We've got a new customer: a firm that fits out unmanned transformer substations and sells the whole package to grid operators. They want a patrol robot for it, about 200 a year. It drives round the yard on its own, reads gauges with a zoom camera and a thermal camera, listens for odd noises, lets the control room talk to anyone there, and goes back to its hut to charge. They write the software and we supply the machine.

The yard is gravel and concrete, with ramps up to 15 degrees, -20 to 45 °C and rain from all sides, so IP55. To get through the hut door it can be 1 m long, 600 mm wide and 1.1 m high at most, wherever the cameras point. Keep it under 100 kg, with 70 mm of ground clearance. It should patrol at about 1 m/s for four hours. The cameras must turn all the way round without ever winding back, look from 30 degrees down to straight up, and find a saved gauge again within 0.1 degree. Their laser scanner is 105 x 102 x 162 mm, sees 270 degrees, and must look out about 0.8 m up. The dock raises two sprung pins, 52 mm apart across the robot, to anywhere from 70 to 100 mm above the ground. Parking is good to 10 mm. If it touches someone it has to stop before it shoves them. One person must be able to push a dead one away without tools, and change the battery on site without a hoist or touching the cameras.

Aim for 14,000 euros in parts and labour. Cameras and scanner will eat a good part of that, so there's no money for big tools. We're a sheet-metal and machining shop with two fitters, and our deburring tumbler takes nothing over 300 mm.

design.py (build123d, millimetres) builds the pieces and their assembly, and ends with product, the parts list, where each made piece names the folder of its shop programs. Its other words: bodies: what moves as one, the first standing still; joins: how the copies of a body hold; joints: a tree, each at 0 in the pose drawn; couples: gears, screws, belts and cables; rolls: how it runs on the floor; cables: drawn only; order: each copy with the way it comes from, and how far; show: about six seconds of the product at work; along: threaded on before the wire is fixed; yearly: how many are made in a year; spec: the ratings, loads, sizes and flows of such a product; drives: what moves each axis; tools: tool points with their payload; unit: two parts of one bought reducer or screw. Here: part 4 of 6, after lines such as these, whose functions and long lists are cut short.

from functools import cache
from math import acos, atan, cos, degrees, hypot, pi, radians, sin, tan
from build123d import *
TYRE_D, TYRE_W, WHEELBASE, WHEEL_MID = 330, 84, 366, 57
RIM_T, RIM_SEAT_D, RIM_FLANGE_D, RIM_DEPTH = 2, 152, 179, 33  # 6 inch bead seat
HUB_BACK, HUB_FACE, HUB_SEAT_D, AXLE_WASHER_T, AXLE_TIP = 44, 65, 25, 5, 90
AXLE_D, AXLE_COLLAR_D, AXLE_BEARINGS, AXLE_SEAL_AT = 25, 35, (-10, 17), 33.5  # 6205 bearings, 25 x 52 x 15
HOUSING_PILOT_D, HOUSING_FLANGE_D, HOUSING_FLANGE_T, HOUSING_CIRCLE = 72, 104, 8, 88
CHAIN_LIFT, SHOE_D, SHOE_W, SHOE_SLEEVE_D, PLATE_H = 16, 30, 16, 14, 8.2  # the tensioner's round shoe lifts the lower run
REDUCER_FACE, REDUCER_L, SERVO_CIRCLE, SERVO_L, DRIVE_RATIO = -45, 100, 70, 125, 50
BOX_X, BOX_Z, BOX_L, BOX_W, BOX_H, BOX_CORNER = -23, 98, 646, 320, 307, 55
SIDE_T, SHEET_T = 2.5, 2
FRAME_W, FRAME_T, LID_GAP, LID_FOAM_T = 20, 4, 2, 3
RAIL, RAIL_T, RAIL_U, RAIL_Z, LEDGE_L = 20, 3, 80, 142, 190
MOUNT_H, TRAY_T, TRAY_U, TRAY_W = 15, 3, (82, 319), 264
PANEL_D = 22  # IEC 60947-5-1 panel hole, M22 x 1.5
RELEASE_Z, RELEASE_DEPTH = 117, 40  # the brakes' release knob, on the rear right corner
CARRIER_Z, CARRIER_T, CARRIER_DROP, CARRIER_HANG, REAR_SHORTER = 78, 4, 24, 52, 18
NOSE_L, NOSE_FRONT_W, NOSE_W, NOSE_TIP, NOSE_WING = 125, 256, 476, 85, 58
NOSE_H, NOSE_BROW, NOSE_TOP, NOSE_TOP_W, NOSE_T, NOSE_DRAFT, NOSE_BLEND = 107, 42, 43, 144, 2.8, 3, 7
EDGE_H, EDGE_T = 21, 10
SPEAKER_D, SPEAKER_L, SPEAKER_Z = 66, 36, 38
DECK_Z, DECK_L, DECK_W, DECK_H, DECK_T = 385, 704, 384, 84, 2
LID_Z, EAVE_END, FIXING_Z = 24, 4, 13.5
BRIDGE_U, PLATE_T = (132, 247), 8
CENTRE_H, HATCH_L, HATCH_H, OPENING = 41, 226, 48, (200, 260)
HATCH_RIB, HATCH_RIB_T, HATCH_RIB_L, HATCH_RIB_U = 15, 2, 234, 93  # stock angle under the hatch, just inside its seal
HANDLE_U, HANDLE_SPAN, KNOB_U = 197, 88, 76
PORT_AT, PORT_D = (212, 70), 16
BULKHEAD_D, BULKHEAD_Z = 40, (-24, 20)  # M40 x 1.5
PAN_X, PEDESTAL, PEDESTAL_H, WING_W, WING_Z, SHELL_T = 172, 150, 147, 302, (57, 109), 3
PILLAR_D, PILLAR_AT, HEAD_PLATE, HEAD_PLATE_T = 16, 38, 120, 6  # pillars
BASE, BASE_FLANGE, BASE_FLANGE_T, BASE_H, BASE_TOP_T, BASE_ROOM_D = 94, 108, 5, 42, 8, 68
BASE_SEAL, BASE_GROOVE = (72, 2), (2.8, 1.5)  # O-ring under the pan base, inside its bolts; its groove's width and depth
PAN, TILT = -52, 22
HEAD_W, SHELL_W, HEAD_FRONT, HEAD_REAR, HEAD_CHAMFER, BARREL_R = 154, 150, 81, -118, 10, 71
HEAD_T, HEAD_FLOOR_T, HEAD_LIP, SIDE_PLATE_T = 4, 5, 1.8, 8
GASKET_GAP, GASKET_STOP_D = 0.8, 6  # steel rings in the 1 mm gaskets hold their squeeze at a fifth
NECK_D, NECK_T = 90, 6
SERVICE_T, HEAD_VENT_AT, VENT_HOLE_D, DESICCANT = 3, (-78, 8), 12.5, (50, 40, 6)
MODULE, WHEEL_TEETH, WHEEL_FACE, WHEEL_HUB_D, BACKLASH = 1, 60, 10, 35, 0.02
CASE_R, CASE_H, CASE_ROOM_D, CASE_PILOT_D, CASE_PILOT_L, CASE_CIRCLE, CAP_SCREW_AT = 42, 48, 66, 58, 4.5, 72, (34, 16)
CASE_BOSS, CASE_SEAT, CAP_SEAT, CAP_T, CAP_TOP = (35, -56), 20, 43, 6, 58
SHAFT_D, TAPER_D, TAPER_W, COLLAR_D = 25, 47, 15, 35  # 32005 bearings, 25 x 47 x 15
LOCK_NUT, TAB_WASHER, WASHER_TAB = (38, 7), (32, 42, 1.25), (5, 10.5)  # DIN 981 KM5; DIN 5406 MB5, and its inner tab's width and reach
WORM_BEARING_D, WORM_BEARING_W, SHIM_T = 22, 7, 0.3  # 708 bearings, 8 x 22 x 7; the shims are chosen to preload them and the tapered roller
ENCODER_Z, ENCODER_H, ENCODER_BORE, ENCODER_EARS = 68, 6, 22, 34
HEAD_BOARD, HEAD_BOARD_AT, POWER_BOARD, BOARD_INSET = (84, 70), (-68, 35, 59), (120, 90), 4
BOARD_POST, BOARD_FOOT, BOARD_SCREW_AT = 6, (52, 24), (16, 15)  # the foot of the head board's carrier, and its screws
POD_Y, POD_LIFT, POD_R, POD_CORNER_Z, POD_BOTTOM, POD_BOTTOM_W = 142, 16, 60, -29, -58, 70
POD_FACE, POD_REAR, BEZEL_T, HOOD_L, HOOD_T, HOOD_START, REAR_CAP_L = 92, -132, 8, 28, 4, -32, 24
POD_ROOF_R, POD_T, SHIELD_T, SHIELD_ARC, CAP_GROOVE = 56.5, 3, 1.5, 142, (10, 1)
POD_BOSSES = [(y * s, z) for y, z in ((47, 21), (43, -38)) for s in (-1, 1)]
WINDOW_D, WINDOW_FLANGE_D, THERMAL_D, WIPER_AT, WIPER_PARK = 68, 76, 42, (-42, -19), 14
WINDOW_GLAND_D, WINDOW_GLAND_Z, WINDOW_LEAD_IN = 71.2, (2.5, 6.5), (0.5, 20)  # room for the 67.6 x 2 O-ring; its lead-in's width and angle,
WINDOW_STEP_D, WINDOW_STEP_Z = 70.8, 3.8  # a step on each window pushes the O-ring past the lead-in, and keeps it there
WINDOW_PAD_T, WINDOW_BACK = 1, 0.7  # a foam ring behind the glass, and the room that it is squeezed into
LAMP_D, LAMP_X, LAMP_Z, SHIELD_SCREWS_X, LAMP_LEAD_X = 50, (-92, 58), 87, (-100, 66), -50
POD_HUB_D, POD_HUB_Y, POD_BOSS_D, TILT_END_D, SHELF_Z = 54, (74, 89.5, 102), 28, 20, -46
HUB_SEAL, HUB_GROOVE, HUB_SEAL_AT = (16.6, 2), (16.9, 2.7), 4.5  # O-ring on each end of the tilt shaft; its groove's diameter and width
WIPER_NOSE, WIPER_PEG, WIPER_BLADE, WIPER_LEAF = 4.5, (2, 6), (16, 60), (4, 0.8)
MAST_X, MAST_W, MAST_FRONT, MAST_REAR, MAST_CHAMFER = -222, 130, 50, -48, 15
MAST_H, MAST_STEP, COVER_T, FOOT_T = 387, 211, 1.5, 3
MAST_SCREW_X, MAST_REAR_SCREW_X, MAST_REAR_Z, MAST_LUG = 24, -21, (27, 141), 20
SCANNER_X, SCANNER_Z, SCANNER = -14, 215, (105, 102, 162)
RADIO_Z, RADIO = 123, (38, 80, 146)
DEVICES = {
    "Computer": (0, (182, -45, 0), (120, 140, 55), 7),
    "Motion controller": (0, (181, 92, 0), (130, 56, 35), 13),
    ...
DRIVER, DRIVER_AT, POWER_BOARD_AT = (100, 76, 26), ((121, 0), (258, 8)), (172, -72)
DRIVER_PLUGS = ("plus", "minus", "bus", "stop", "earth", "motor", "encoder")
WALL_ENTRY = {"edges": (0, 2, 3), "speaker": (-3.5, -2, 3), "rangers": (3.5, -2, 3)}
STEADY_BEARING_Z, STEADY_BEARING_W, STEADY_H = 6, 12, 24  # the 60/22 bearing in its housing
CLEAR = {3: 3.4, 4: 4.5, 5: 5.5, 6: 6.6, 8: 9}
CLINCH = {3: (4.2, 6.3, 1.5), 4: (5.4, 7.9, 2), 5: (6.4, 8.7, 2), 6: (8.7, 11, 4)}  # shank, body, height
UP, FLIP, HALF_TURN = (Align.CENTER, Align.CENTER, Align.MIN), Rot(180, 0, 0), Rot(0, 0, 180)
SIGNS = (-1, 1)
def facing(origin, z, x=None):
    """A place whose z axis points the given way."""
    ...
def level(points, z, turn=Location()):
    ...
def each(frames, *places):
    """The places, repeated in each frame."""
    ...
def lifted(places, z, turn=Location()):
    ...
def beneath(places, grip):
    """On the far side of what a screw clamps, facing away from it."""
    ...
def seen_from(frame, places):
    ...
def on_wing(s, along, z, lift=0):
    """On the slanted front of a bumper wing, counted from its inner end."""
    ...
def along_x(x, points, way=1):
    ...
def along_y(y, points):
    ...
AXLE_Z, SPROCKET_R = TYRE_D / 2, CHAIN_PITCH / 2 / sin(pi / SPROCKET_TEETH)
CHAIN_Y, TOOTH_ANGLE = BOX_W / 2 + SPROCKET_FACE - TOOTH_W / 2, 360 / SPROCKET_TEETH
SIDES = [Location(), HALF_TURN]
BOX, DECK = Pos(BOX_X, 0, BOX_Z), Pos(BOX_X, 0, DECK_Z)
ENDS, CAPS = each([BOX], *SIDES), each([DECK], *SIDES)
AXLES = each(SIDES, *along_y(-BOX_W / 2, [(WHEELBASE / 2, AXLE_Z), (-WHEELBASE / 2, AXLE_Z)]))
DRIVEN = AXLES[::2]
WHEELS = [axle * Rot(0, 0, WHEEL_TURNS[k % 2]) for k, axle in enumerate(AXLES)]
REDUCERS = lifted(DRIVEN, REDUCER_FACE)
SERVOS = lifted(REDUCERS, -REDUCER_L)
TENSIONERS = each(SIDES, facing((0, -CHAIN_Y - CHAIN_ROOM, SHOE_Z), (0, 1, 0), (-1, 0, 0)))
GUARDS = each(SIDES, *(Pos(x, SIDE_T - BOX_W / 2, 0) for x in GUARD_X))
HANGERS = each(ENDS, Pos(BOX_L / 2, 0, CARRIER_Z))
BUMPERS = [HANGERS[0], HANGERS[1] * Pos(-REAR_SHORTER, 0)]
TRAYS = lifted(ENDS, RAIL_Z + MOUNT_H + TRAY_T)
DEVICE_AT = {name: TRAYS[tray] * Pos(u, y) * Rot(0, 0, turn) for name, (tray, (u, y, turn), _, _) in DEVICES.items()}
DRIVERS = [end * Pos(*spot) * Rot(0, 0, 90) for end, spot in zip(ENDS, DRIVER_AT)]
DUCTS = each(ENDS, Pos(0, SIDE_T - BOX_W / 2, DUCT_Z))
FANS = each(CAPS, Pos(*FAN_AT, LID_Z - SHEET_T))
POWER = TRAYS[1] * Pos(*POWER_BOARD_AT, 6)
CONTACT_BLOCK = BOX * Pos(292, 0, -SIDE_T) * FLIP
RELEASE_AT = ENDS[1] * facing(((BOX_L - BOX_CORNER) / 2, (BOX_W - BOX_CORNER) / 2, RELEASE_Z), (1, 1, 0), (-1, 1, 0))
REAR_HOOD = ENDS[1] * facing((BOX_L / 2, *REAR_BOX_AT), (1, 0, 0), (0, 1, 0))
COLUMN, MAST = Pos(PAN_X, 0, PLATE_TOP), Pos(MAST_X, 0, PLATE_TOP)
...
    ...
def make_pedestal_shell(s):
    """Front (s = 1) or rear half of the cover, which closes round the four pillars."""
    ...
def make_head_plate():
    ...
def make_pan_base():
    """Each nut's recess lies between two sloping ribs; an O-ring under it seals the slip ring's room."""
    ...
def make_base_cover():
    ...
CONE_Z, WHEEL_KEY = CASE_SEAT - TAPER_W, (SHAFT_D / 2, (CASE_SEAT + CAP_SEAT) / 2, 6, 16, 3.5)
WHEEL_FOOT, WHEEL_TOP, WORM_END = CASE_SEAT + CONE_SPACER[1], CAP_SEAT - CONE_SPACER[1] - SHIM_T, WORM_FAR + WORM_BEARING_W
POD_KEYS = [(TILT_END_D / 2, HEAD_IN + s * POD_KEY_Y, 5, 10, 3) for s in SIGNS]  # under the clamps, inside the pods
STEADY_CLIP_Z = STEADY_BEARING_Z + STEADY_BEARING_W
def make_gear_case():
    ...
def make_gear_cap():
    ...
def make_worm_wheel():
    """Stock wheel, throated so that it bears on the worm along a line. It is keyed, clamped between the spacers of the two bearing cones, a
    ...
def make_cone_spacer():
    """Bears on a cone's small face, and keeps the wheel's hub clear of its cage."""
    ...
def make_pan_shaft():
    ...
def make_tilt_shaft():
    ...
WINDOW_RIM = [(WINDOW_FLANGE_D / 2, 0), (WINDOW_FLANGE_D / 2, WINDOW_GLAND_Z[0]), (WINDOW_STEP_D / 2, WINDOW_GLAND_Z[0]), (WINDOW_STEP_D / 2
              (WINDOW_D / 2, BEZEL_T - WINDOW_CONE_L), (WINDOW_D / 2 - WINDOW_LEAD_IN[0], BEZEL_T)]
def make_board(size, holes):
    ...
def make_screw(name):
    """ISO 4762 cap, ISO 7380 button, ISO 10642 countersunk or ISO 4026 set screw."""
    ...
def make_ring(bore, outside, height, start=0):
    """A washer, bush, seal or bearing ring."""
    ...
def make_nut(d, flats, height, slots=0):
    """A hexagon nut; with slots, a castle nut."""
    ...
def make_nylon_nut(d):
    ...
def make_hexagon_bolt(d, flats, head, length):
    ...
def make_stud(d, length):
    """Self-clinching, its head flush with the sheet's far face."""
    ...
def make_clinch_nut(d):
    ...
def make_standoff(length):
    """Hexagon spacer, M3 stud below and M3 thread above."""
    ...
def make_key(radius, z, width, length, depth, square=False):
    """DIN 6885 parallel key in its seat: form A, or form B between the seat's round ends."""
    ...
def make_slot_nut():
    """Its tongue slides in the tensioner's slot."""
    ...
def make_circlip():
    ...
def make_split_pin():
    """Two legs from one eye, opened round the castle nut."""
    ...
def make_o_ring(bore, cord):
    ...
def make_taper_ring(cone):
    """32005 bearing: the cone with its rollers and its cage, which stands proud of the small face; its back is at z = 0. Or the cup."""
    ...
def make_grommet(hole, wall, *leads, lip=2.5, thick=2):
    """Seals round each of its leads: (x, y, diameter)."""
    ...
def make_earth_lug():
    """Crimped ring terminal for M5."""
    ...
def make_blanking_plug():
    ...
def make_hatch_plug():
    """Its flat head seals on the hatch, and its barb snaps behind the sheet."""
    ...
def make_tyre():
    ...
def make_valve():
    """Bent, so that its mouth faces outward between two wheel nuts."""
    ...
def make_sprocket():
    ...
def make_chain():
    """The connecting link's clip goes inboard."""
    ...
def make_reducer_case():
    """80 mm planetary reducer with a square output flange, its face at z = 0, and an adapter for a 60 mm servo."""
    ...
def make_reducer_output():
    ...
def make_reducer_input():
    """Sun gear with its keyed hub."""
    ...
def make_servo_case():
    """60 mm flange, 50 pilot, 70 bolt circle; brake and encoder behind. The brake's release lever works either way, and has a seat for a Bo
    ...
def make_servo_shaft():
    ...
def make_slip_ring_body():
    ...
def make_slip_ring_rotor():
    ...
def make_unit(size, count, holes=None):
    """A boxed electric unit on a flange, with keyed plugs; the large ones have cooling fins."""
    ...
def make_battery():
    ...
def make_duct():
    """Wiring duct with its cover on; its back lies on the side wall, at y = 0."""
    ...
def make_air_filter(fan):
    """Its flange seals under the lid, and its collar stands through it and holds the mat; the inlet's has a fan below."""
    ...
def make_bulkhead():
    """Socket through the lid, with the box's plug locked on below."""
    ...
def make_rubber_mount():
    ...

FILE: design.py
@cache
def make_panel_part(head, height, depth, d=PANEL_D, recess=0):
    """A round fitting on a threaded barrel: ranger, button, socket, vent or microphone."""
    with BuildPart() as part:
        spun([(0, -depth), (d / 2, -depth), (d / 2, 0), (head / 2, 0), (head / 2, height - 0.8), (head / 2 - 0.8, height), (0, height)])
        if recess:
            drill([Pos(0, 0, height)], recess, 1.5)
    return part.part


@cache
def make_dome(d, height, stem=0):
    """The face of a ranger, a lamp's lens or a mushroom button."""
    with BuildPart() as dome:
        if stem:
            spun(steps((d / 2, 0, stem)))
        with Locations((0, 0, stem)):
            Cylinder(d / 2, height, align=UP)
        fillet(dome.edges().group_by(Axis.Z)[-1], 0.6 * height)
    return dome.part


@cache
def make_safety_edge(length, tail=False):
    """Rubber switch strip, its back at z = 0; a wing's strip has a tail that turns round the tip."""
    with BuildPart() as edge:
        Box(length, EDGE_H, EDGE_T, align=UP)
        fillet(edge.edges().group_by(Axis.Z)[-1], 3)
        if tail:
            to_edge = (on_wing(1, WING_L / 2, -14)).inverse()
            with Locations(to_edge * TIP_HOLES[1] * Pos(3, 0, -1.5)):
                Box(34, EDGE_H, 3)
            with Locations((-length / 2 - 1, 0, 2.5)):
                Box(6, EDGE_H, 5)
            clear([to_edge * TIP_HOLES[1]], 4, 3)
    return edge.part


def make_speaker():
    """Stands upright on its foot, behind the grille and facing it, so that rain runs out of the cone."""
    r, back = SPEAKER_D / 2, -SPEAKER_L / 2
    with BuildPart() as speaker:
        spun([(0, 0), (r - 3, 0), (r, SPEAKER_L - 6), (r, SPEAKER_L), (r - 3, SPEAKER_L), (8, SPEAKER_L - 10), (0, SPEAKER_L - 8)], along_x(back, [(0, SPEAKER_Z)]))
        block((-6, 6), (-12, 12), (0, SPEAKER_Z - r + 6))
        with BuildSketch():
            SlotOverall(92, 16, rotation=90)
        extrude(amount=3)
        clear(SPEAKER_HOLES, 4, 3)
    return speaker.part


@cache
def make_handle():
    """Bow handle, screwed from the front through both feet."""
    end, height = HANDLE_SPAN / 2 + 8, 34
    with BuildPart() as handle:
        with BuildSketch(Plane.XZ):
            with BuildLine() as bow:
                Spline((end, 0), (end - 7, 20), (22, height - 1.5), (0, height), tangents=((-0.1, 1), (-1, 0)))
                Polyline((end, 0), (end - 17, 0))
                Spline((end - 17, 0), (end - 21, 18), (16, height - 8.5), (0, height - 8), tangents=((-0.1, 1), (-1, 0)))
                mirror(bow.line, about=Plane.YZ)
            make_face()
        extrude(amount=8, both=True)
        fillet(handle.edges().filter_by(GeomType.BSPLINE).filter_by(lambda e: abs(e.center().Y) > 7), 3)
        drill(lifted(HANDLE_HOLES, 28), CLEAR[5], 34, counterbore=(9.5, 28))
    return handle.part


@cache
def make_knob():
    with BuildPart() as knob:
        with BuildSketch(Plane.XY.offset(15)) as lobes:
            Circle(18)
            with PolarLocations(23, 6):
                Circle(7.5, mode=Mode.SUBTRACT)
            fillet(lobes.vertices(), 3)
        extrude(amount=11)
        fillet(knob.edges().group_by(Axis.Z)[-1], 2)
        spun(steps((6, -12, 0), (16, 0, 15)))
        drill([Pos(0, 0, 26)], 15, 2, sink=18)
    return knob.part


def make_desiccant():
    with BuildPart() as bag:
        Box(*DESICCANT, align=UP)
        fillet(bag.edges().group_by(Axis.Z)[-1], 4)
    return bag.part


def make_window():
    with BuildPart() as glass:
        spun([(0, WINDOW_BACK), (WINDOW_FLANGE_D / 2, WINDOW_BACK), *WINDOW_RIM[1:], (0, BEZEL_T)])
    return glass.part


CAMERA_BACK = {True: -18, False: 4}


def make_camera(zoom):
    """Zoom block or thermal core, on a foot that stands on the shelf."""
    back, face = CAMERA_BACK[zoom], POD_FACE - BEZEL_T - 4
    with BuildPart() as camera:
        block((back, 62 if zoom else 48), (-25, 25), (-28, 28))
        fillet(camera.edges().filter_by(Axis.X), 4)
        spun([(0, 0), (23, 0), (23, face - 40), (20, face - 40), (17, face - 43), (0, face - 42)], along_x(40, [(0, 0)]))
        block((12, 66), (-12, 12), (SHELF_Z, -20))
        drill(lifted(CAMERA_HOLES, -SHEET_T), 4, 9)
    return camera.part


def make_wiper_motor():
    """A peg on its face clocks the sweep; a nut outside holds it by its M8 x 0.75 nose."""
    peg, radius = WIPER_PEG
    with BuildPart() as motor:
        spun(steps((16, -46, 0), (8, 0, BEZEL_T + WIPER_NOSE)))
        spun(steps((peg, 0, 2.5)), [Pos(0, -radius)])
        drill([Pos(0, 0, BEZEL_T + WIPER_NOSE)], 4.1, 20)
    return motor.part


def make_wiper_shaft():
    nose = BEZEL_T + WIPER_NOSE
    with BuildPart() as shaft:
        spun(steps((4, nose - 19.9, nose + 8.5)))
        block((-3, 3), (-3, -1.5), (nose + 1, nose + 8.5), Mode.SUBTRACT)  # the flat for the arm's set screw
    return shaft.part


def make_wiper_arm():
    """A leaf spring from the boss to the blade's middle: 3 N a millimetre, so it presses with 1 N."""
    (width, t), nose = WIPER_LEAF, BEZEL_T + WIPER_NOSE
    with BuildPart() as arm:
        spun(steps((10, nose + 0.5, nose + 8)))
        block((-width / 2, width / 2), (0, sum(WIPER_BLADE) / 2 + 2), (BEZEL_T + 8, BEZEL_T + 8 + t))
        drill([Pos(0, 0, nose + 8)], 4.04, 8)
        drill([WIPER_GRUB], 3, 5)
    return arm.part


def make_wiper_blade():
    near, far = WIPER_BLADE
    with BuildPart() as blade:
        extrude(Plane.XZ.offset(-near) * outline([(-0.4, BEZEL_T - 0.3), (0.4, BEZEL_T - 0.3), (2, BEZEL_T + 4), (2, BEZEL_T + 6.5), (-2, BEZEL_T + 6.5), (-2, BEZEL_T + 4)]), near - far)
        block((-2, 2), ((near + far) / 2 - 2, (near + far) / 2 + 2), (BEZEL_T + 6.5, BEZEL_T + 8))
    return blade.part


def make_lamp_body():
    (rear, front), r = LAMP_X, LAMP_D / 2
    with BuildPart() as lamp:
        spun([(0, rear), (r - 5, rear), (r, rear + 5), (r, front - 14), (r + 1.5, front - 14), (r + 1.5, front), (r - 3, front), (r - 3, front - 4), (0, front - 4)], along_x(0, [(0, LAMP_Z)]))
        block((SHIELD_SCREWS_X[0] - 6, SHIELD_SCREWS_X[1] + 6), (-8, 8), (POD_R, POD_R + 2))
        block((rear + 12, front - 20), (-8, 8), (POD_R, LAMP_Z - r + 3))
        clear(lifted(SHIELD_HOLES, 2), 4, 2)
    return lamp.part


def scanner_plan(grow=0):
    length, width, _ = SCANNER
    with BuildSketch() as plan:
        Rectangle(length - width / 2, width + 2 * grow, align=(Align.MIN, Align.CENTER))
        with Locations((length - width / 2, 0)):
            Circle(width / 2 + grow)
    return plan.sketch


SCAN_BAND, SCAN_SEAM, SCAN_WAIST = (72, 154), 13, (70, 130)


def make_scanner_body():
    """Outdoor scanner, its back at x = 0. The back cover meets the housing at a seam, and is waisted between the M5 holes in its sides; a vent sits under the front."""
    (length, width, height), (low, high) = SCANNER, SCAN_WAIST
    with BuildPart() as body:
        extrude(scanner_plan(), height)
        chin = facing((length, 0, 24), (1, 0, -2.2), (2.2, 0, 1))
        behind(chin.position, Plane(chin).z_dir)
        spun(steps((14, 0, 2)), [chin * Pos(-13, 0)])
        extrude(Plane.XZ * outline([(20, SCAN_BAND[0]), (140, SCAN_BAND[0]), (140, SCAN_BAND[1]), (16, SCAN_BAND[1])], 14), width, both=True, mode=Mode.SUBTRACT)
        with BuildSketch(Plane.YZ.offset(SCAN_SEAM)):
            with Locations((0, height / 2)):
                Rectangle(width + 2, height + 2)
                Rectangle(width - 1.2, height - 1.2, mode=Mode.SUBTRACT)
        extrude(amount=0.8, mode=Mode.SUBTRACT)
        for s in SIGNS:
            extrude(Plane.XZ.offset(s * (width / 2 - 2)) * outline([(0, low), (SCAN_SEAM - 3, low + 10), (SCAN_SEAM - 3, high - 10), (0, high)]), s * 2, mode=Mode.SUBTRACT)
        drill(lifted(seen_from(SCANNER_AT, each([MAST], *SCANNER_HOLES)), -SIDE_T), 5, 10)
    return body.part


def make_scanner_hood():
    """The dark optics cover: a cone between two collars."""
    (low, high), centre = SCAN_BAND, SCANNER[0] - SCANNER[1] / 2
    with BuildPart() as hood:
        spun([(0, low), (49, low), (49, low + 14), (46, low + 15), (36, high - 20), (49, high - 17), (49, high), (0, high)], [Pos(centre, 0)])
        block((10, centre), (-49, 49), (low, low + 14))
        block((10, centre), (-49, 49), (high - 17, high))
        block((10, 32), (-49, 49), (low, high))
        add(make_scanner_body(), mode=Mode.SUBTRACT)
        spun(steps((6, 0, 1.8)), [p for s in SIGNS for p in along_y(s * 49, [(29, low + 12), (27, high - 14)])])  # its screws' heads
    return hood.part


def make_radio():
    """Outdoor wireless bridge under its own rain cap; its back is on the mast's front. Its plug cover, with a finger notch, slides on below a seam."""
    depth, width, height = RADIO
    with BuildPart() as radio:
        block((0, depth), (-width / 2, width / 2), (0, height + 6))
        chamfer(radio.edges().filter_by(Axis.Z).group_by(Axis.X)[-1], 4)
        block((depth - 4, depth), (-width / 2, width / 2), (0, 34), Mode.SUBTRACT)
        for span in ((34, 44), (45.5, 50)):
            block((0, depth + 2), (-width / 2 - 2, width / 2 + 2), span)
        with BuildSketch(Plane.YZ.offset(depth - 4)):
            with Locations((-19, 14)):
                SlotOverall(16, 7)
        extrude(amount=-2, mode=Mode.SUBTRACT)
        block((0, depth + 2), (-width / 2 - 2, width / 2 + 2), (height - 4, height))
        block((0, depth + 6), (-width / 2 - 9, width / 2 + 9), (height + 6, height + 25))
        spun([(0, 0), (3.5, 0), (3, 1.4), (0, 2.2)], [p for s in SIGNS for p in along_y(s * (width / 2 + 9), [(20, height + 16)])])  # the cap's screws
        drill(lifted(each([Pos(-MAST_FRONT, 0, -RADIO_Z)], *RADIO_HOLES), -COVER_T), 4, 9)
    return radio.part


@cache
def make_antenna_base():
    with BuildPart() as base:
        spun([(0, -12), (6, -12), (6, 0), (10, 0), (10, 10), (8, 13), (0, 13)])
    return base.part


@cache
def make_antenna_boot():
    with BuildPart() as boot:
        spun([(0, 13), (6, 13), (3, 32), (0, 32)])
    return boot.part


@cache
def make_antenna_whip():
    """A spring, and a rod with a loading coil and a ball."""
    with BuildPart() as turn:
        with BuildLine() as path:
            Helix(7, 28, 3.6)
        sweep(Plane.XZ * outline([(1, -1), (4.8, -1), (4.8, 1), (1, 1)]), path.line, is_frenet=True)
    with BuildPart() as whip:
        spun(steps((2.6, 32, 159)))
        with Locations((0, 0, 35), (0, 0, 112)):
            add(turn.part)
        with Locations((0, 0, 160)):  # on the mast, the tip stays below the scanner's view
            Sphere(3)
    return whip.part


def make_device(name):
    return make_unit(*DEVICES[name][2:], name)


# ---------------------------------------------------------------- where each copy stands

MIDDLE_EDGE_L, WING_EDGE_L, EDGE_Z = 122, 112, -14
TAPERS, ANGULARS = [Pos(0, 0, CONE_Z), Pos(0, 0, CAP_TOP) * FLIP], [Pos(0, 0, -WORM_FAR) * FLIP, Pos(0, 0, WORM_FAR)]
RANGER_PLACES = each(BUMPERS[:1], *lifted(NOSE_RANGERS, 0.1)) + each([COLUMN], *RANGERS)
UNIT_HOLES = [[DEVICE_AT[name] * hole for name in DEVICES if DEVICES[name][0] == k for hole in device_holes(name)] for k in range(2)]
GASKET_STOPS = [*each([HEAD], *(p for s in SIGNS for p in along_y(s * (HEAD_IN - GASKET_GAP), HEAD_BOSSES))), *each([p for pair in zip(BEZELS, REAR_CAPS) for p in pair], *level(POD_BOSSES, -GASKET_GAP))]
CLINCHED = [  # the sheet, the thread, and the nuts' places
    *((wall, 6, beneath(each([AXLES[2 * k + 1]], *HOUSING_HOLES), HOUSING_FLANGE_T + SIDE_T)) for k, wall in enumerate(("Right wall-1", "Left wall-1"))),
    *((wall, 6, beneath(each([HANGERS[k]], *CARRIER_HOLES), CARRIER_T + SHEET_T)) for k, wall in enumerate(("Front wall-1", "Rear wall-1"))),
    ("Floor-1", 5, beneath(each([CONTACT_BLOCK], *BLOCK_HOLES), 12 + SIDE_T)),
    *((f"Cross rail-{k + 1}", 5, beneath(each([ENDS[k]], *level([*MOUNT_HOLES[:2], (MOUNT_HOLES[0][0], 0)], RAIL_Z)), RAIL_T)) for k in range(2)),
    *((f"Ledge-{k + 1}", 5, beneath(each([ENDS[k]], *level(MOUNT_HOLES[2:], RAIL_Z)), RAIL_T)) for k in range(2)),
    *((tray, 4, beneath(UNIT_HOLES[k], 3 + TRAY_T)) for k, tray in enumerate(("Front tray-1", "Rear tray-1"))),
    *((carrier, 4, beneath(each([BUMPERS[k]], *TIP_HOLES), 3 + CARRIER_T)) for k, carrier in enumerate(("Front carrier-1", "Rear carrier-1"))),
    ("Front carrier-1", 4, beneath(each([BUMPERS[0] * SPEAKER], *SPEAKER_HOLES), 3 + CARRIER_T)),
    ("Lid-1", 6, beneath(each([DECK], *KNOBS), 2 * DECK_T + SHEET_T)),
    ("Lid-1", 5, beneath(each(CAPS, *each(HANDLES, *HANDLE_HOLES)), 6 + DECK_T + SHEET_T)),
    ("Lid-1", 4, beneath(each(FANS, *FAN_HOLES), 3 + SHEET_T)),
    ("Lid-1", 3, beneath(each([DECK], *CENTRE_HOLES) + each(CAPS, *APRON_HOLES), DECK_T + SHEET_T)),
    *((f"Bridge-{k + 1}", 6, beneath(each([CAPS[k]], *PLATE_HOLES), PLATE_T + SHEET_T)) for k in range(2)),
    *((f"Bridge-{k + 1}", 3, beneath(each([CAPS[k]], *CAP_HOLES), DECK_T + SHEET_T)) for k in range(2)),
    ("Board carrier-1", 4, beneath(each([HEAD], *BOARD_FOOT_HOLES), HEAD_FLOOR_T + TRAY_T)),
    ("Mast foot-1", 4, beneath(each([MAST], *MAST_REAR_HOLES[:2]), COVER_T + FOOT_T)),
    *((f"Mast lug-{k + 1}", 4, beneath([MAST * hole], COVER_T + SHEET_T)) for k, hole in enumerate(MAST_REAR_HOLES[2:])),
    ("Mast spine-1", 4, beneath(each([MAST], *MAST_HOLES, *lifted(WHIP_BLOCK_HOLES, -4)), COVER_T + SHEET_T) + beneath(each([MAST], *YOKE_HOLES), SIDE_T + SHEET_T)),
]
CLINCH_NUTS = {m: [(sheet, place) for sheet, size, places in CLINCHED if size == m for place in places] for m in CLINCH}
PANEL_NUTS = [
    *beneath([STOP_AT, *BUTTONS_AT], SHEET_T),
    *beneath([SOCKET_AT], SIDE_T),
    *beneath(RANGER_PLACES[:2], NOSE_T + 0.1),
    *beneath(RANGER_PLACES[2:], SHELL_T),
    *beneath([MAST * BEACON], COVER_T),
    *beneath([RELEASE_AT], SHEET_T),
]
SMALL_NUTS = [*beneath([REAR_HOOD], SHEET_T), *beneath([MAST * MICROPHONE], COVER_T), *beneath(WHIPS, SHELL_T), *beneath([HEAD * HEAD_VENT], HEAD_FLOOR_T)]

AT = {
    # Chassis
    "Floor": [BOX],
    "Right wall": [BOX],
    "Left wall": [BOX],
    "Front wall": ENDS[:1],
    "Rear wall": ENDS[1:],
    "Top frame": lifted([BOX], BOX_H),
    "Cross rail": each(ENDS, Pos(RAIL_U, 0, RAIL_Z)),
    "Ledge": each(ENDS, Pos(BOX_L / 2 - SHEET_T, 0, RAIL_Z) * HALF_TURN),
    "Battery tray": [BOX],
    "Battery pad": lifted([BOX], SHEET_T),
    "Battery": lifted([BOX], BATTERY_Z),
    "Battery strap": [BOX],
    "Front tray": TRAYS[:1],
    "Rear tray": TRAYS[1:],
    "Rubber mount": each(ENDS, *level(MOUNT_HOLES, RAIL_Z)),
    "Lid gasket": lifted([BOX], BOX_H),
    "Lid spacer": lifted(each([DECK], *LID_HOLES), -SHEET_T - LID_GAP),
    "Cable duct": DUCTS,
    "Filter fan": FANS[:1],
    "Outlet filter": FANS[1:],
    "Rear box": [REAR_HOOD],
    "Rear box insert": each([REAR_HOOD], *lifted(REAR_HOOD_HOLES, -SHEET_T)),
    "Rear box seal": each([REAR_HOOD], *REAR_HOOD_HOLES),
    "Vent seal": [REAR_HOOD, HEAD * HEAD_VENT],
    "Vent": lifted([REAR_HOOD, HEAD * HEAD_VENT], 1),
    "Contact block": [CONTACT_BLOCK],
    "Charging contact": each([CONTACT_BLOCK], *CONTACTS),
    "Front grommet": WALL_ENTRIES[:1],
    "Rear grommet": WALL_ENTRIES[1:],
    "Lid connector": LID_ENTRIES,
    "Connector nut": beneath(LID_ENTRIES, SHEET_T),
    "Floor grommet": lifted(each([CONTACT_BLOCK], *CONTACTS), -12),
    "Earth stud": lifted([EARTH_AT], -SIDE_T),
    "Earth lug": [EARTH_AT],
    "Earth nut": lifted([EARTH_AT], 0.8),
    "Clinch nut M3": [place for _, place in CLINCH_NUTS[3]],
    "Clinch nut M4": [place for _, place in CLINCH_NUTS[4]],
    "Clinch nut M5": [place for _, place in CLINCH_NUTS[5]],
    "Clinch nut M6": [place for _, place in CLINCH_NUTS[6]],
    # Electrics
    "Servo driver": DRIVERS,
    "Driver stud": lifted(each(DRIVERS, *DRIVER_HOLES), -3 - SIDE_T),
    "Driver nut": each(DRIVERS, *DRIVER_HOLES),
    "Computer": [DEVICE_AT["Computer"]],
    "Motion controller": [DEVICE_AT["Motion controller"]],
    "Ethernet switch": [DEVICE_AT["Ethernet switch"]],
    "Inertial unit": [DEVICE_AT["Inertial unit"]],
    "Main fuse": [DEVICE_AT["Main fuse"]],
    "Return bar": [DEVICE_AT["Return bar"]],
    "Contactor": [DEVICE_AT["Contactor"]],
    "Converter": [DEVICE_AT["Converter"]],
    "Safety relay": [DEVICE_AT["Safety relay"]],
    "Power board": [POWER],
    "Power board post": each([POWER], *level(POWER_BOARD_HOLES, -6)),
    "Stop button": [STOP_AT],
    "Stop mushroom": lifted([STOP_AT], 10),
    "Power button": BUTTONS_AT[:1],
    "Reset button": BUTTONS_AT[1:],
    "Release control": [RELEASE_AT],
    "Release knob": lifted([RELEASE_AT], 4),
    "Charging socket": [SOCKET_AT],
    "Panel nut": PANEL_NUTS,
    "Small panel nut": SMALL_NUTS,
    # Wheel drive
    "Axle housing": AXLES,
    "Axle bearing outer": each(AXLES, *(Pos(0, 0, z) for z in AXLE_BEARINGS)),
    "Axle bearing inner": each(WHEELS, *(Pos(0, 0, z) for z in AXLE_BEARINGS)),
    "Axle seal": lifted(AXLES, AXLE_SEAL_AT),
    "Driven axle": WHEELS[::2],
    "Chained axle": WHEELS[1::2],
    "Axle spacer": WHEELS,
    "Sprocket key": WHEELS,
    "Hub key": WHEELS,
    "Reducer key": WHEELS[::2],
    "Sprocket": WHEELS,
    "Circlip": lifted(WHEELS, CLIP_AT),
    "Chain": each(SIDES, facing((0, -CHAIN_Y, AXLE_Z), (0, -1, 0))),
    "Tensioner bracket": TENSIONERS,
    "Tensioner shoe": TENSIONERS,
    "Tensioner sleeve": TENSIONERS,
    "Tensioner washer": lifted(TENSIONERS, SHOE_W),
    "Tensioner nut": beneath(TENSIONERS, SIDE_T),
    "Tensioner bolt": lifted(TENSIONERS, SHOE_W + 1.6),
    "Tensioner stud": lifted(each(TENSIONERS, *TENSIONER_HOLES), -2 * SIDE_T),
    "Tensioner foot nut": each(TENSIONERS, *TENSIONER_HOLES),
    "Chain guard": GUARDS,
    "Guard stud": lifted(each(GUARDS, *GUARD_HOLES), -COVER_T - SIDE_T),
    "Guard nut": each(GUARDS, *GUARD_HOLES),
    "Reducer bell": DRIVEN,
    "Reducer case": REDUCERS,
    "Reducer output": lifted(WHEELS[::2], REDUCER_FACE),
    "Reducer input": REDUCERS,
    "Servo case": SERVOS,
    "Servo shaft": SERVOS,
    # Wheels
    "Hub": WHEELS,
    "Inner rim": lifted(WHEELS, WHEEL_MID, FLIP),
    "Outer rim": lifted(WHEELS, WHEEL_MID),
    "Tyre": lifted(WHEELS, WHEEL_MID),
    "Tube valve": each(lifted(WHEELS, WHEEL_MID), VALVE * Pos(0, 0, -0.2)),
    "Wheel washer": each(WHEELS, *level(STUD_HOLES, WHEEL_MID + RIM_T)),
    "Wheel nut": each(WHEELS, *level(STUD_HOLES, WHEEL_MID + RIM_T + 1.6)),
    "Axle washer": lifted(WHEELS, HUB_FACE),
    "Castle nut": lifted(WHEELS, HUB_FACE + AXLE_WASHER_T),
    "Split pin": each(WHEELS, facing((0, 0, PIN_AT), (1, 0, 0))),
    # Bumpers
    "Front carrier": BUMPERS[:1],
    "Rear carrier": BUMPERS[1:],
    "Middle edge": each(BUMPERS, *along_x(NOSE_L, [(s * (MIDDLE_EDGE_L / 2 + 2), EDGE_Z) for s in SIGNS])),
    "Wing edge": each(BUMPERS, on_wing(-1, WING_L / 2, EDGE_Z) * HALF_TURN, on_wing(1, WING_L / 2, EDGE_Z)),
    "Nose": BUMPERS[:1],
    "Nose block": each(BUMPERS[:1], *NOSE_BLOCKS),
    "Speaker": each(BUMPERS[:1], SPEAKER),
    "Ranger": RANGER_PLACES,
    "Ranger face": lifted(RANGER_PLACES, 0.5),
    # Deck
    "Lid": [DECK],
    "Coaming": lifted(CAPS, LID_Z),
    "Bridge": CAPS,
    "Bridge web": each(CAPS, facing((BRIDGE_U[0] + 1.5, 0, LID_Z), (1, 0, 0), (0, 1, 0))),
    "Deck cap": CAPS,
    "Centre deck": [DECK],
    "Hatch": [DECK],
    "Hatch rib": each(CAPS, Pos(-HATCH_RIB_U, 0, HATCH_H - DECK_T)),
    "Hatch seal": lifted([DECK], CENTRE_H),
    "Hatch plug": each([DECK], *HATCH_PORTS),
    "Knob": each([DECK], *KNOBS),
    "Handle": each(CAPS, *HANDLES),
    "Blanking plug": each(CAPS, *PORTS)[:2] + each(CAPS, *PORTS)[3:],
    "Port grommet": each(CAPS[1:], PORTS[0]),
    "Pedestal plate": CAPS[:1],
    "Mast plate": CAPS[1:],
    "Deck box": CAPS[1:],
    "Box top": CAPS[1:],
    "Box top insert": each(CAPS[1:], *lifted(BOX_TOP_HOLES, -SHELL_T)),
    # Pedestal
    "Pillar": each([COLUMN], *level(PILLARS, 0)),
    "Pedestal front": [COLUMN],
    "Pedestal rear": [COLUMN],
    "Pedestal insert": each([COLUMN], *along_x(0, SHELL_HOLES, -1)),
    "Head plate": [PAN_BASE],
    "Pan base": [PAN_BASE],
    "Base seal": lifted([PAN_BASE], BASE_GROOVE[1] / 2),
    "Base cover": [PAN_BASE * BASE_COVER],
    "Base nut": each([PAN_BASE], *lifted(BASE_HOLES, BASE_FLANGE_T)),
    "Slip ring body": [PAN_BASE],
    "Slip ring rotor": [PAN_BASE * Rot(0, 0, PAN)],
    # Worm gear cases, pan first
    "Gear case": CASES,
    "Gear cap": CASES,
    "Bearing cup": each(CASES, *TAPERS),
    "Bearing cone": each(SHAFTS, *TAPERS),
    "Case seal": lifted(CASES, -CASE_PILOT_L),
    "Pan shaft": SHAFTS[:1],
    "Tilt shaft": SHAFTS[1:],
    "Wheel key": SHAFTS,
    "Worm wheel": SHAFTS,
    "Wheel shim": lifted(SHAFTS, WHEEL_TOP),
    "Cone spacer": each(SHAFTS, Pos(0, 0, CASE_SEAT), Pos(0, 0, WHEEL_TOP + SHIM_T)),
    "Tab washer": lifted(SHAFTS, CAP_TOP),

    "Lock nut": lifted(SHAFTS, CAP_TOP + TAB_WASHER[2]),
    "Worm": WORMS,
    "Worm shaft": WORMS,
    "Worm pin": each(WORMS, WORM_PIN * Pos(0, 0, -12.5)),
    "Worm sleeve": SLEEVES,
    "Sleeve nut": lifted(SLEEVES, CASE_BOSS[0]),
    "Worm bearing outer": each(WORMS, *ANGULARS),
    "Worm bearing inner": each(WORMS, *ANGULARS),
    "Worm shim": lifted(WORMS, -WORM_END - SHIM_T),
    "Worm coupling": COUPLINGS[::2],
    "Motor coupling": COUPLINGS[1::2],
    "Motor mount": MOUNTS,
    "Stepper case": STEPPER_CASES,
    "Stepper shaft": STEPPERS,
    "Encoder post": each(CASES, *level(POST_HOLES, CASE_H + CAP_T)),
    "Encoder body": lifted(CASES, ENCODER_Z),
    "Encoder ring": lifted(SHAFTS, ENCODER_Z),
    # Head
    "Head shell": [HEAD],
    "Head gasket": each([HEAD], *(facing((0, s * (HEAD_IN - GASKET_GAP / 2) + 0.5, 0), (0, -1, 0)) for s in SIGNS)),
    "Gasket stop": GASKET_STOPS,
    "Right plate": [HEAD],
    "Left plate": [HEAD],
    "Neck ring": [HEAD],
    "Service cover": [HEAD * SERVICE],
    "Service gasket": [HEAD * SERVICE],
    "Service spacer": each([HEAD * SERVICE], *lifted(SERVICE_HOLES, -SERVICE_T - LID_GAP)),
    "Desiccant": lifted([HEAD * SERVICE], LID_GAP, FLIP),
    "Drive tube": lifted(CASES[:1], ENCODER_Z + ENCODER_H + SHEET_T),
    "Tube bridge": lifted(CASES[:1], ENCODER_Z + ENCODER_H),
    "Steady housing": [STEADY],
    "Steady bearing outer": lifted([STEADY], STEADY_BEARING_Z),
    "Steady bearing inner": lifted([STEADY], STEADY_BEARING_Z),
    "Steady circlip": lifted([STEADY], STEADY_CLIP_Z),
    "Steady seal": lifted([STEADY], -2.4),
    "Board carrier": [HEAD],
    "Head board": [HEAD_PCB],
    "Head board post": each([HEAD_PCB], *level(HEAD_BOARD_HOLES, -BOARD_POST)),
    # Pods, right first
    "Pod key": [SHAFTS[1], SHAFTS[1] * Pos(0, 0, POD_KEYS[1][1] - POD_KEYS[0][1])],
    "Hub seal": lifted(POD_HUBS, HUB_SEAL_AT),
    "Pod hub": POD_HUBS,
    "Pod clamp": POD_CLAMPS,
    "Right pod shell": PODS[:1],
    "Left pod shell": PODS[1:],
    "Pod gasket": [place * Pos(0, 0, -GASKET_GAP / 2 - 0.5) for pair in zip(BEZELS, lifted(REAR_CAPS, 0)) for place in pair],
    "Right shield": PODS[:1],
    "Left shield": PODS[1:],
    "Right bezel": BEZELS[:1],
    "Left bezel": BEZELS[1:],
    "Rear cap": REAR_CAPS,
    "Window seal": lifted(BEZELS, (WINDOW_STEP_Z + WINDOW_GLAND_Z[1]) / 2),
    "Window": BEZELS[:1],
    "Window pad": BEZELS[:1],
    "Thermal ring": BEZELS[1:],
    "Thermal window": lifted(BEZELS[1:], BEZEL_T - 4.5),
    "Camera bracket": BEZELS,
    "Window heater": beneath(BEZELS, SHEET_T),
    "Zoom camera": PODS[:1],
    "Thermal camera": PODS[1:],
    "Wiper motor": [WIPER],
    "Wiper seal": lifted([WIPER], BEZEL_T),
    "Wiper nut": lifted([WIPER], BEZEL_T + 1),
    "Wiper shaft": [WIPER],
    "Wiper arm": [WIPER],
    "Wiper blade": [WIPER],
    "Lamp bush": each(PODS[:1], Pos(LAMP_LEAD_X, 0, POD_ROOF_R - POD_T)),
    "Lamp": PODS[:1],
    "Lamp lens": each(PODS[:1], *along_x(LAMP_X[1] - 4, [(0, LAMP_Z)])),
    # Mast
    "Mast foot": [MAST],
    "Mast spine": [MAST],
    "Mast lug": [MAST * Pos(0, 0, MAST_REAR_Z[1]) * turn for turn in (FLIP, Location())],
    "Mast front": [MAST],
    "Mast rear": [MAST],
    "Mast top": lifted([MAST], MAST_H),
    "Mast step": lifted([MAST], MAST_STEP),
    "Scanner yoke": [MAST],
    "Mast grommet": each([MAST], *along_x(-SIDE_T, [(0, SCANNER_LEAD_Z)], -1)),
    "Scanner": [SCANNER_AT],
    "Scanner hood": [SCANNER_AT],
    "Radio": [MAST * Pos(MAST_FRONT, 0, RADIO_Z)],
    "Microphone": [MAST * MICROPHONE],
    "Beacon": [MAST * BEACON],
    "Beacon lens": lifted([MAST * BEACON], 10),
    "Antenna grommet": each([MAST], *WHIP_LEAD_HOLES),
    "Right antenna block": [MAST],
    "Left antenna block": [MAST],
    "Antenna base": WHIPS,
    "Antenna boot": WHIPS,
    "Antenna whip": WHIPS,
}
SCREWS = {
    "Housing screw": ("ISO4762 M6x20", each(AXLES, *HOUSING_HOLES)),
    "Wheel stud": ("ISO4762 M8x25", each(WHEELS, *level(STUD_HOLES, WHEEL_MID - RIM_T - 6, FLIP))),
    "Reducer screw": ("ISO4762 M6x20", each(REDUCERS, *REDUCER_HOLES)),
    "Servo screw": ("ISO4762 M5x16", each(SERVOS, *level(SERVO_HOLES, -8, FLIP))),
    "Sprocket set screw": ("ISO4026 M6x8", each(WHEELS, *SPROCKET_GRUBS)),
    "Block screw": ("ISO7380 M5x20", each([CONTACT_BLOCK], *BLOCK_HOLES)),
    "Contact screw": ("ISO10642 M4x12", each([CONTACT_BLOCK], *each(CONTACTS, *CONTACT_HOLES))),
    "Tray screw": ("ISO4762 M5x8", each(TRAYS, *level(MOUNT_HOLES, 0))),
    "Unit screw": ("ISO4762 M4x8", UNIT_HOLES[0] + UNIT_HOLES[1]),
    "Power board screw": ("ISO4762 M3x6", each([POWER], *level(POWER_BOARD_HOLES, 1.6))),
    "Strap screw": ("ISO4762 M5x8", each([BOX], *STRAP_HOLES)),
    "Rear box screw": ("ISO4762 M4x8", each([REAR_HOOD], *lifted(REAR_HOOD_HOLES, 1))),
    "Carrier screw": ("ISO4762 M6x12", each(HANGERS, *CARRIER_HOLES)),
    "Tip screw": ("ISO7380 M4x10", each(BUMPERS, *TIP_HOLES)),
    "Nose screw": ("ISO7380 M4x16", each(BUMPERS[:1], *each(NOSE_BLOCKS, NOSE_HOLE))),
    "Speaker screw": ("ISO4762 M4x10", each(BUMPERS[:1], *each([SPEAKER], *SPEAKER_HOLES))),
    "Lid screw": ("ISO7380 M4x8", each([DECK], *LID_HOLES)),
    "Filter screw": ("ISO4762 M4x8", each(FANS, *FAN_HOLES)),
    "Deck screw": ("ISO7380 M3x6", each(CAPS[:1], *CAP_HOLES, *APRON_HOLES) + each(CAPS[1:], *CAP_HOLES[:4], *CAP_HOLES[6:], *APRON_HOLES) + each([DECK], *CENTRE_HOLES)),
    "Deck box screw": ("ISO4762 M3x12", each(CAPS[1:], *lifted(DECK_BOX_HOLES, 6))),
    "Box top screw": ("ISO7380 M4x8", each(CAPS[1:], *BOX_TOP_HOLES)),
    "Handle screw": ("ISO4762 M5x14", each(CAPS, *each(HANDLES, *HANDLE_HOLES))),
    "Plate screw": ("ISO10642 M6x16", each(CAPS, *PLATE_HOLES)),
    "Pillar screw": ("ISO10642 M6x20", each([PAN_BASE], *level(PILLARS, 0)) + each([COLUMN], *level(PILLARS, -PLATE_T, FLIP))),
    "Pedestal screw": ("ISO4762 M4x12", each([COLUMN], *along_x(-5, SHELL_HOLES, -1))),
    "Base bolt": ("ISO4762 M6x20", each([PAN_BASE], *lifted(BASE_HOLES, -HEAD_PLATE_T, FLIP))),
    "Base cover screw": ("ISO7380 M3x6", each([PAN_BASE * BASE_COVER], *BASE_COVER_HOLES)),
    "Slip ring screw": ("ISO4762 M3x8", each([PAN_BASE], *SLIP_RING_HOLES)),
    "Pan shaft screw": ("ISO4762 M5x14", each([PAN_BASE], *level(PAN_HOLES, BASE_H - BASE_TOP_T, FLIP))),
    "Gear cap screw": ("ISO4762 M4x12", each(CASES, *level(CASE_CAP_HOLES, CASE_H + CAP_T))),
    "Mount screw": ("ISO4762 M3x12", each(MOUNTS, *level(MOUNT_SCREW_HOLES, 6))),
    "Stepper screw": ("ISO4762 M4x14", each(STEPPERS, *level(STEPPER_SCREW_HOLES, -5, FLIP))),
    "Coupling set screw": ("ISO4026 M3x4", [hub * COUPLING_GRUBS[k % 2] for k, hub in enumerate(COUPLINGS)]),
    "Pan encoder screw": ("ISO4762 M3x14", each(CASES[:1], *level(POST_HOLES, ENCODER_Z + ENCODER_H + SHEET_T))),
    "Tilt encoder screw": ("ISO4762 M3x12", each(CASES[1:], *level(POST_HOLES, ENCODER_Z + ENCODER_H))),
    "Neck screw": ("ISO10642 M5x20", each([HEAD], *level(CASE_HOLES, -NECK_T, FLIP))),
    "Case screw": ("ISO10642 M5x16", each(CASES[1:], *level(CASE_HOLES, -SIDE_PLATE_T, FLIP))),
    "Steady screw": ("ISO7380 M5x16", each([STEADY], *level(CASE_HOLES, -SIDE_PLATE_T, FLIP))),
    "Side plate screw": ("ISO10642 M4x20", each([HEAD], *along_y(-HEAD_W / 2, HEAD_BOSSES), *along_y(HEAD_W / 2, HEAD_BOSSES))),
    "Head board screw": ("ISO4762 M3x6", each([HEAD_PCB], *level(HEAD_BOARD_HOLES, 1.6))),
    "Board carrier screw": ("ISO10642 M4x12", each([HEAD], *BOARD_FOOT_HOLES)),
    "Service screw": ("ISO7380 M4x10", each([HEAD * SERVICE], *SERVICE_HOLES)),
    "Pod hub screw": ("ISO10642 M4x14", each(POD_HUBS, *POD_HUB_HOLES)),
    "Pod clamp screw": ("ISO4762 M5x20", each(POD_CLAMPS, POD_CLAMP_HOLE)),
    "Bezel screw": ("ISO7380 M4x20", each(BEZELS, *level(POD_BOSSES, BEZEL_T))),
    "Rear cap screw": ("ISO4762 M4x20", each(REAR_CAPS, *level(POD_BOSSES, 8))),
    "Clamp screw": ("ISO4762 M3x6", each(BEZELS, *CLAMP_HOLES)),
    "Wiper set screw": ("ISO4026 M3x4", each([WIPER], WIPER_GRUB)),
    "Camera screw": ("ISO7380 M4x8", each(PODS, *CAMERA_HOLES)),
    "Lamp screw": ("ISO7380 M4x8", each(PODS[:1], *lifted(SHIELD_HOLES, 2))),
    "Shield screw": ("ISO7380 M4x6", each(PODS[1:], *SHIELD_HOLES)),
    "Foot screw": ("ISO4762 M5x10", each([MAST], *FOOT_HOLES)),
    "Mast screw": ("ISO7380 M4x8", each([MAST], *MAST_HOLES, *MAST_REAR_HOLES)),
    "Antenna block screw": ("ISO7380 M4x10", each([MAST], *WHIP_BLOCK_HOLES)),
    "Yoke screw": ("ISO7380 M4x8", each([MAST], *YOKE_HOLES)),
    "Scanner screw": ("ISO7380 M5x10", each([MAST], *SCANNER_HOLES)),
    "Radio screw": ("ISO7380 M4x8", each([MAST], *RADIO_HOLES)),
}
AT.update({name: places for name, (_, places) in SCREWS.items()})


def copies(name, piece):
    return [place * piece for place in AT[name]]


def screws(name):
    return copies(name, make_screw(SCREWS[name][0]))


if __name__ == "__main__":
    assembly = Compound(children=[
        *copies("Floor", make_floor()),  # Floor
        *copies("Right wall", make_side_wall(-1)),  # Right wall
        *copies("Left wall", make_side_wall(1)),  # Left wall
        *copies("Front wall", make_end_wall(False)),  # Front wall
        *copies("Rear wall", make_end_wall(True)),  # Rear wall
        *copies("Top frame", make_top_frame()),  # Top frame
        *copies("Cross rail", make_rail(BOX_W - 2 * SIDE_T, True)),  # Cross rail
        *copies("Ledge", make_rail(LEDGE_L, False)),  # Ledge
        *copies("Battery tray", make_battery_tray()),  # Battery tray
        *copies("Battery pad", make_battery_pad()),  # Battery pad
        *copies("Battery", make_battery()),  # Battery
        *copies("Battery strap", make_battery_strap()),  # Battery strap
        *copies("Front tray", make_tray(False)),  # Front tray
        *copies("Rear tray", make_tray(True)),  # Rear tray
        *copies("Rubber mount", make_rubber_mount()),  # Rubber mount
        *copies("Lid gasket", make_lid_gasket()),  # Lid gasket
        *copies("Lid spacer", make_ring(4.3, 9, LID_GAP)),  # Lid spacer
        *copies("Cable duct", make_duct()),  # Cable duct
        *copies("Filter fan", make_air_filter(True)),  # Filter fan
        *copies("Outlet filter", make_air_filter(False)),  # Outlet filter
        *copies("Rear box", make_rear_box()),  # Rear box
        *copies("Rear box insert", make_ring(4, 5, 6, -6)),  # Rear box insert
        *copies("Rear box seal", make_ring(4, 7, 1)),  # Rear box seal
        *copies("Vent seal", make_ring(12, 17, 1)),  # Vent seal
        *copies("Vent", make_panel_part(17, 7, 10, 12)),  # Vent
        *copies("Contact block", make_contact_block()),  # Contact block
        *copies("Charging contact", make_charging_contact()),  # Charging contact
        *copies("Front grommet", make_grommet(20, SHEET_T, *WALL_ENTRY.values())),  # Front grommet
        *copies("Rear grommet", make_grommet(20, SHEET_T, WALL_ENTRY["edges"])),  # Rear grommet
        *copies("Lid connector", make_bulkhead()),  # Lid connector
        *copies("Connector nut", make_nut(BULKHEAD_D, 46, 5)),  # Connector nut
        *copies("Floor grommet", make_grommet(12, SIDE_T, (0, 0, 4), lip=0.8)),  # Floor grommet
        *copies("Earth stud", make_stud(5, 12)),  # Earth stud
        *copies("Earth lug", make_earth_lug()),  # Earth lug
        *copies("Earth nut", make_nylon_nut(5)),  # Earth nut
        *copies("Clinch nut M3", make_clinch_nut(3)),  # Clinch nut M3
        *copies("Clinch nut M4", make_clinch_nut(4)),  # Clinch nut M4
        *copies("Clinch nut M5", make_clinch_nut(5)),  # Clinch nut M5
        *copies("Clinch nut M6", make_clinch_nut(6)),  # Clinch nut M6
        *copies("Servo driver", make_unit(DRIVER, len(DRIVER_PLUGS))),  # Servo driver
        *copies("Driver stud", make_stud(4, 12)),  # Driver stud
        *copies("Driver nut", make_nylon_nut(4)),  # Driver nut
        *copies("Computer", make_device("Computer")),  # Computer
        *copies("Motion controller", make_device("Motion controller")),  # Motion controller
        *copies("Ethernet switch", make_device("Ethernet switch")),  # Ethernet switch
        *copies("Inertial unit", make_device("Inertial unit")),  # Inertial unit
        *copies("Main fuse", make_device("Main fuse")),  # Main fuse
        *copies("Return bar", make_device("Return bar")),  # Return bar
        *copies("Contactor", make_device("Contactor")),  # Contactor
        *copies("Converter", make_device("Converter")),  # Converter
        *copies("Safety relay", make_device("Safety relay")),  # Safety relay
        *copies("Power board", make_board(POWER_BOARD, POWER_BOARD_HOLES)),  # Power board
        *copies("Power board post", make_standoff(6)),  # Power board post
        *copies("Stop button", make_panel_part(30, 10, 42)),  # Stop button
        *copies("Stop mushroom", make_dome(40, 11, 6)),  # Stop mushroom
        *copies("Power button", make_panel_part(26, 3, 30, recess=17)),  # Power button
        *copies("Reset button", make_panel_part(26, 3, 30, recess=17)),  # Reset button
        *copies("Release control", make_panel_part(28, 4, RELEASE_DEPTH)),  # Release control
        *copies("Release knob", make_dome(30, 8, 12)),  # Release knob
        *copies("Charging socket", make_panel_part(38, 7, 22, recess=26)),  # Charging socket
        *copies("Panel nut", make_nut(PANEL_D, 26, 4)),  # Panel nut
        *copies("Small panel nut", make_nut(12, 15, 4)),  # Small panel nut
        *copies("Axle housing", make_axle_housing()),  # Axle housing
        *copies("Axle bearing outer", make_ring(34.2, 52, 15)),  # Axle bearing outer
        *copies("Axle bearing inner", make_ring(AXLE_D, 33.6, 15)),  # Axle bearing inner
        *copies("Axle seal", make_ring(AXLE_COLLAR_D, 52.2, 7)),  # Axle seal
        *copies("Driven axle", make_axle(True)),  # Driven axle
        *copies("Chained axle", make_axle(False)),  # Chained axle
        *copies("Axle spacer", make_axle_spacer()),  # Axle spacer
        *copies("Sprocket key", make_key(*AXLE_KEYS["Sprocket key"], square=True)),  # Sprocket key
        *copies("Hub key", make_key(*AXLE_KEYS["Hub key"], square=True)),  # Hub key
        *copies("Reducer key", make_key(*AXLE_KEYS["Reducer key"])),  # Reducer key
        *copies("Sprocket", make_sprocket()),  # Sprocket
        *copies("Circlip", make_circlip()),  # Circlip
        *copies("Chain", make_chain()),  # Chain
        *copies("Tensioner bracket", make_tensioner_bracket()),  # Tensioner bracket
        *copies("Tensioner shoe", make_tensioner_shoe()),  # Tensioner shoe
        *copies("Tensioner sleeve", make_ring(6.2, SHOE_SLEEVE_D, SHOE_W)),  # Tensioner sleeve
        *copies("Tensioner washer", make_ring(6.4, 18, 1.6)),  # Tensioner washer
        *copies("Tensioner nut", make_slot_nut()),  # Tensioner nut
        *copies("Tensioner bolt", make_hexagon_bolt(6, 10, 4, 25)),  # Tensioner bolt
        *copies("Tensioner stud", make_stud(5, 12)),  # Tensioner stud
        *copies("Tensioner foot nut", make_nylon_nut(5)),  # Tensioner foot nut
        *copies("Chain guard", make_chain_guard()),  # Chain guard
        *copies("Guard stud", make_stud(4, 12)),  # Guard stud
        *copies("Guard nut", make_nylon_nut(4)),  # Guard nut
        *copies("Reducer bell", make_reducer_bell()),  # Reducer bell
        *copies("Reducer case", make_reducer_case()),  # Reducer case
        *copies("Reducer output", make_reducer_output()),  # Reducer output
        *copies("Reducer input", make_reducer_input()),  # Reducer input
        *copies("Servo case", make_servo_case()),  # Servo case
        *copies("Servo shaft", make_servo_shaft()),  # Servo shaft
        *copies("Hub", make_hub()),  # Hub
        *copies("Inner rim", make_rim(False)),  # Inner rim
        *copies("Outer rim", make_rim(True)),  # Outer rim
        *copies("Tyre", make_tyre()),  # Tyre
        *copies("Tube valve", make_valve()),  # Tube valve
        *copies("Wheel washer", make_ring(8.4, 16, 1.6)),  # Wheel washer
        *copies("Wheel nut", make_nylon_nut(8)),  # Wheel nut
        *copies("Axle washer", make_ring(15, 32, AXLE_WASHER_T)),  # Axle washer
        *copies("Castle nut", make_nut(14, 21, 16, 5)),  # Castle nut
        *copies("Split pin", make_split_pin()),  # Split pin
        *copies("Front carrier", make_carrier(True)),  # Front carrier
        *copies("Rear carrier", make_carrier(False)),  # Rear carrier
        *copies("Middle edge", make_safety_edge(MIDDLE_EDGE_L)),  # Middle edge
        *copies("Wing edge", make_safety_edge(WING_EDGE_L, True)),  # Wing edge
        *copies("Nose", make_nose()),  # Nose
        *copies("Nose block", make_nose_block()),  # Nose block
        *copies("Speaker", make_speaker()),  # Speaker
        *copies("Ranger", make_panel_part(28, 2, 22, recess=20)),  # Ranger
        *copies("Ranger face", make_dome(20, 2)),  # Ranger face
        *copies("Lid", make_lid()),  # Lid
        *copies("Coaming", make_coaming()),  # Coaming
        *copies("Bridge", make_bridge()),  # Bridge
        *copies("Bridge web", make_bridge_web()),  # Bridge web
        *copies("Deck cap", make_deck_cap()),  # Deck cap
        *copies("Centre deck", make_centre_deck()),  # Centre deck
        *copies("Hatch", make_hatch()),  # Hatch
        *copies("Hatch rib", make_hatch_rib()),  # Hatch rib
        *copies("Hatch seal", make_hatch_seal()),  # Hatch seal
        *copies("Hatch plug", make_hatch_plug()),  # Hatch plug
        *copies("Knob", make_knob()),  # Knob
        *copies("Handle", make_handle()),  # Handle
        *copies("Blanking plug", make_blanking_plug()),  # Blanking plug
        *copies("Port grommet", make_grommet(PORT_D, DECK_T, (0, 0, 2.5), lip=1.5, thick=1.2)),  # Port grommet
        *copies("Pedestal plate", make_top_plate(False)),  # Pedestal plate
        *copies("Mast plate", make_top_plate(True)),  # Mast plate
        *copies("Deck box", make_deck_box()),  # Deck box
        *copies("Box top", make_box_top()),  # Box top
        *copies("Box top insert", make_ring(4, 5, 6, -6)),  # Box top insert
        *copies("Pillar", make_pillar()),  # Pillar

        *copies("Pedestal front", make_pedestal_shell(1)),  # Pedestal front
        *copies("Pedestal rear", make_pedestal_shell(-1)),  # Pedestal rear
        *copies("Pedestal insert", make_ring(4, 5, 6, -6)),  # Pedestal insert
        *copies("Head plate", make_head_plate()),  # Head plate
        *copies("Pan base", make_pan_base()),  # Pan base
        *copies("Base seal", make_o_ring(*BASE_SEAL)),  # Base seal
        *copies("Base cover", make_base_cover()),  # Base cover
        *copies("Base nut", make_nylon_nut(6)),  # Base nut
        *copies("Slip ring body", make_slip_ring_body()),  # Slip ring body
        *copies("Slip ring rotor", make_slip_ring_rotor()),  # Slip ring rotor
        *copies("Gear case", make_gear_case()),  # Gear case
        *copies("Gear cap", make_gear_cap()),  # Gear cap
        *copies("Bearing cup", make_taper_ring(False)),  # Bearing cup
        *copies("Bearing cone", make_taper_ring(True)),  # Bearing cone
        *copies("Case seal", make_ring(COLLAR_D, TAPER_D + 0.2, 6)),  # Case seal
        *copies("Pan shaft", make_pan_shaft()),  # Pan shaft
        *copies("Tilt shaft", make_tilt_shaft()),  # Tilt shaft
        *copies("Wheel key", make_key(*WHEEL_KEY)),  # Wheel key
        *copies("Worm wheel", make_worm_wheel()),  # Worm wheel
        *copies("Wheel shim", make_ring(SHAFT_D, WHEEL_HUB_D, SHIM_T)),  # Wheel shim
        *copies("Cone spacer", make_cone_spacer()),  # Cone spacer
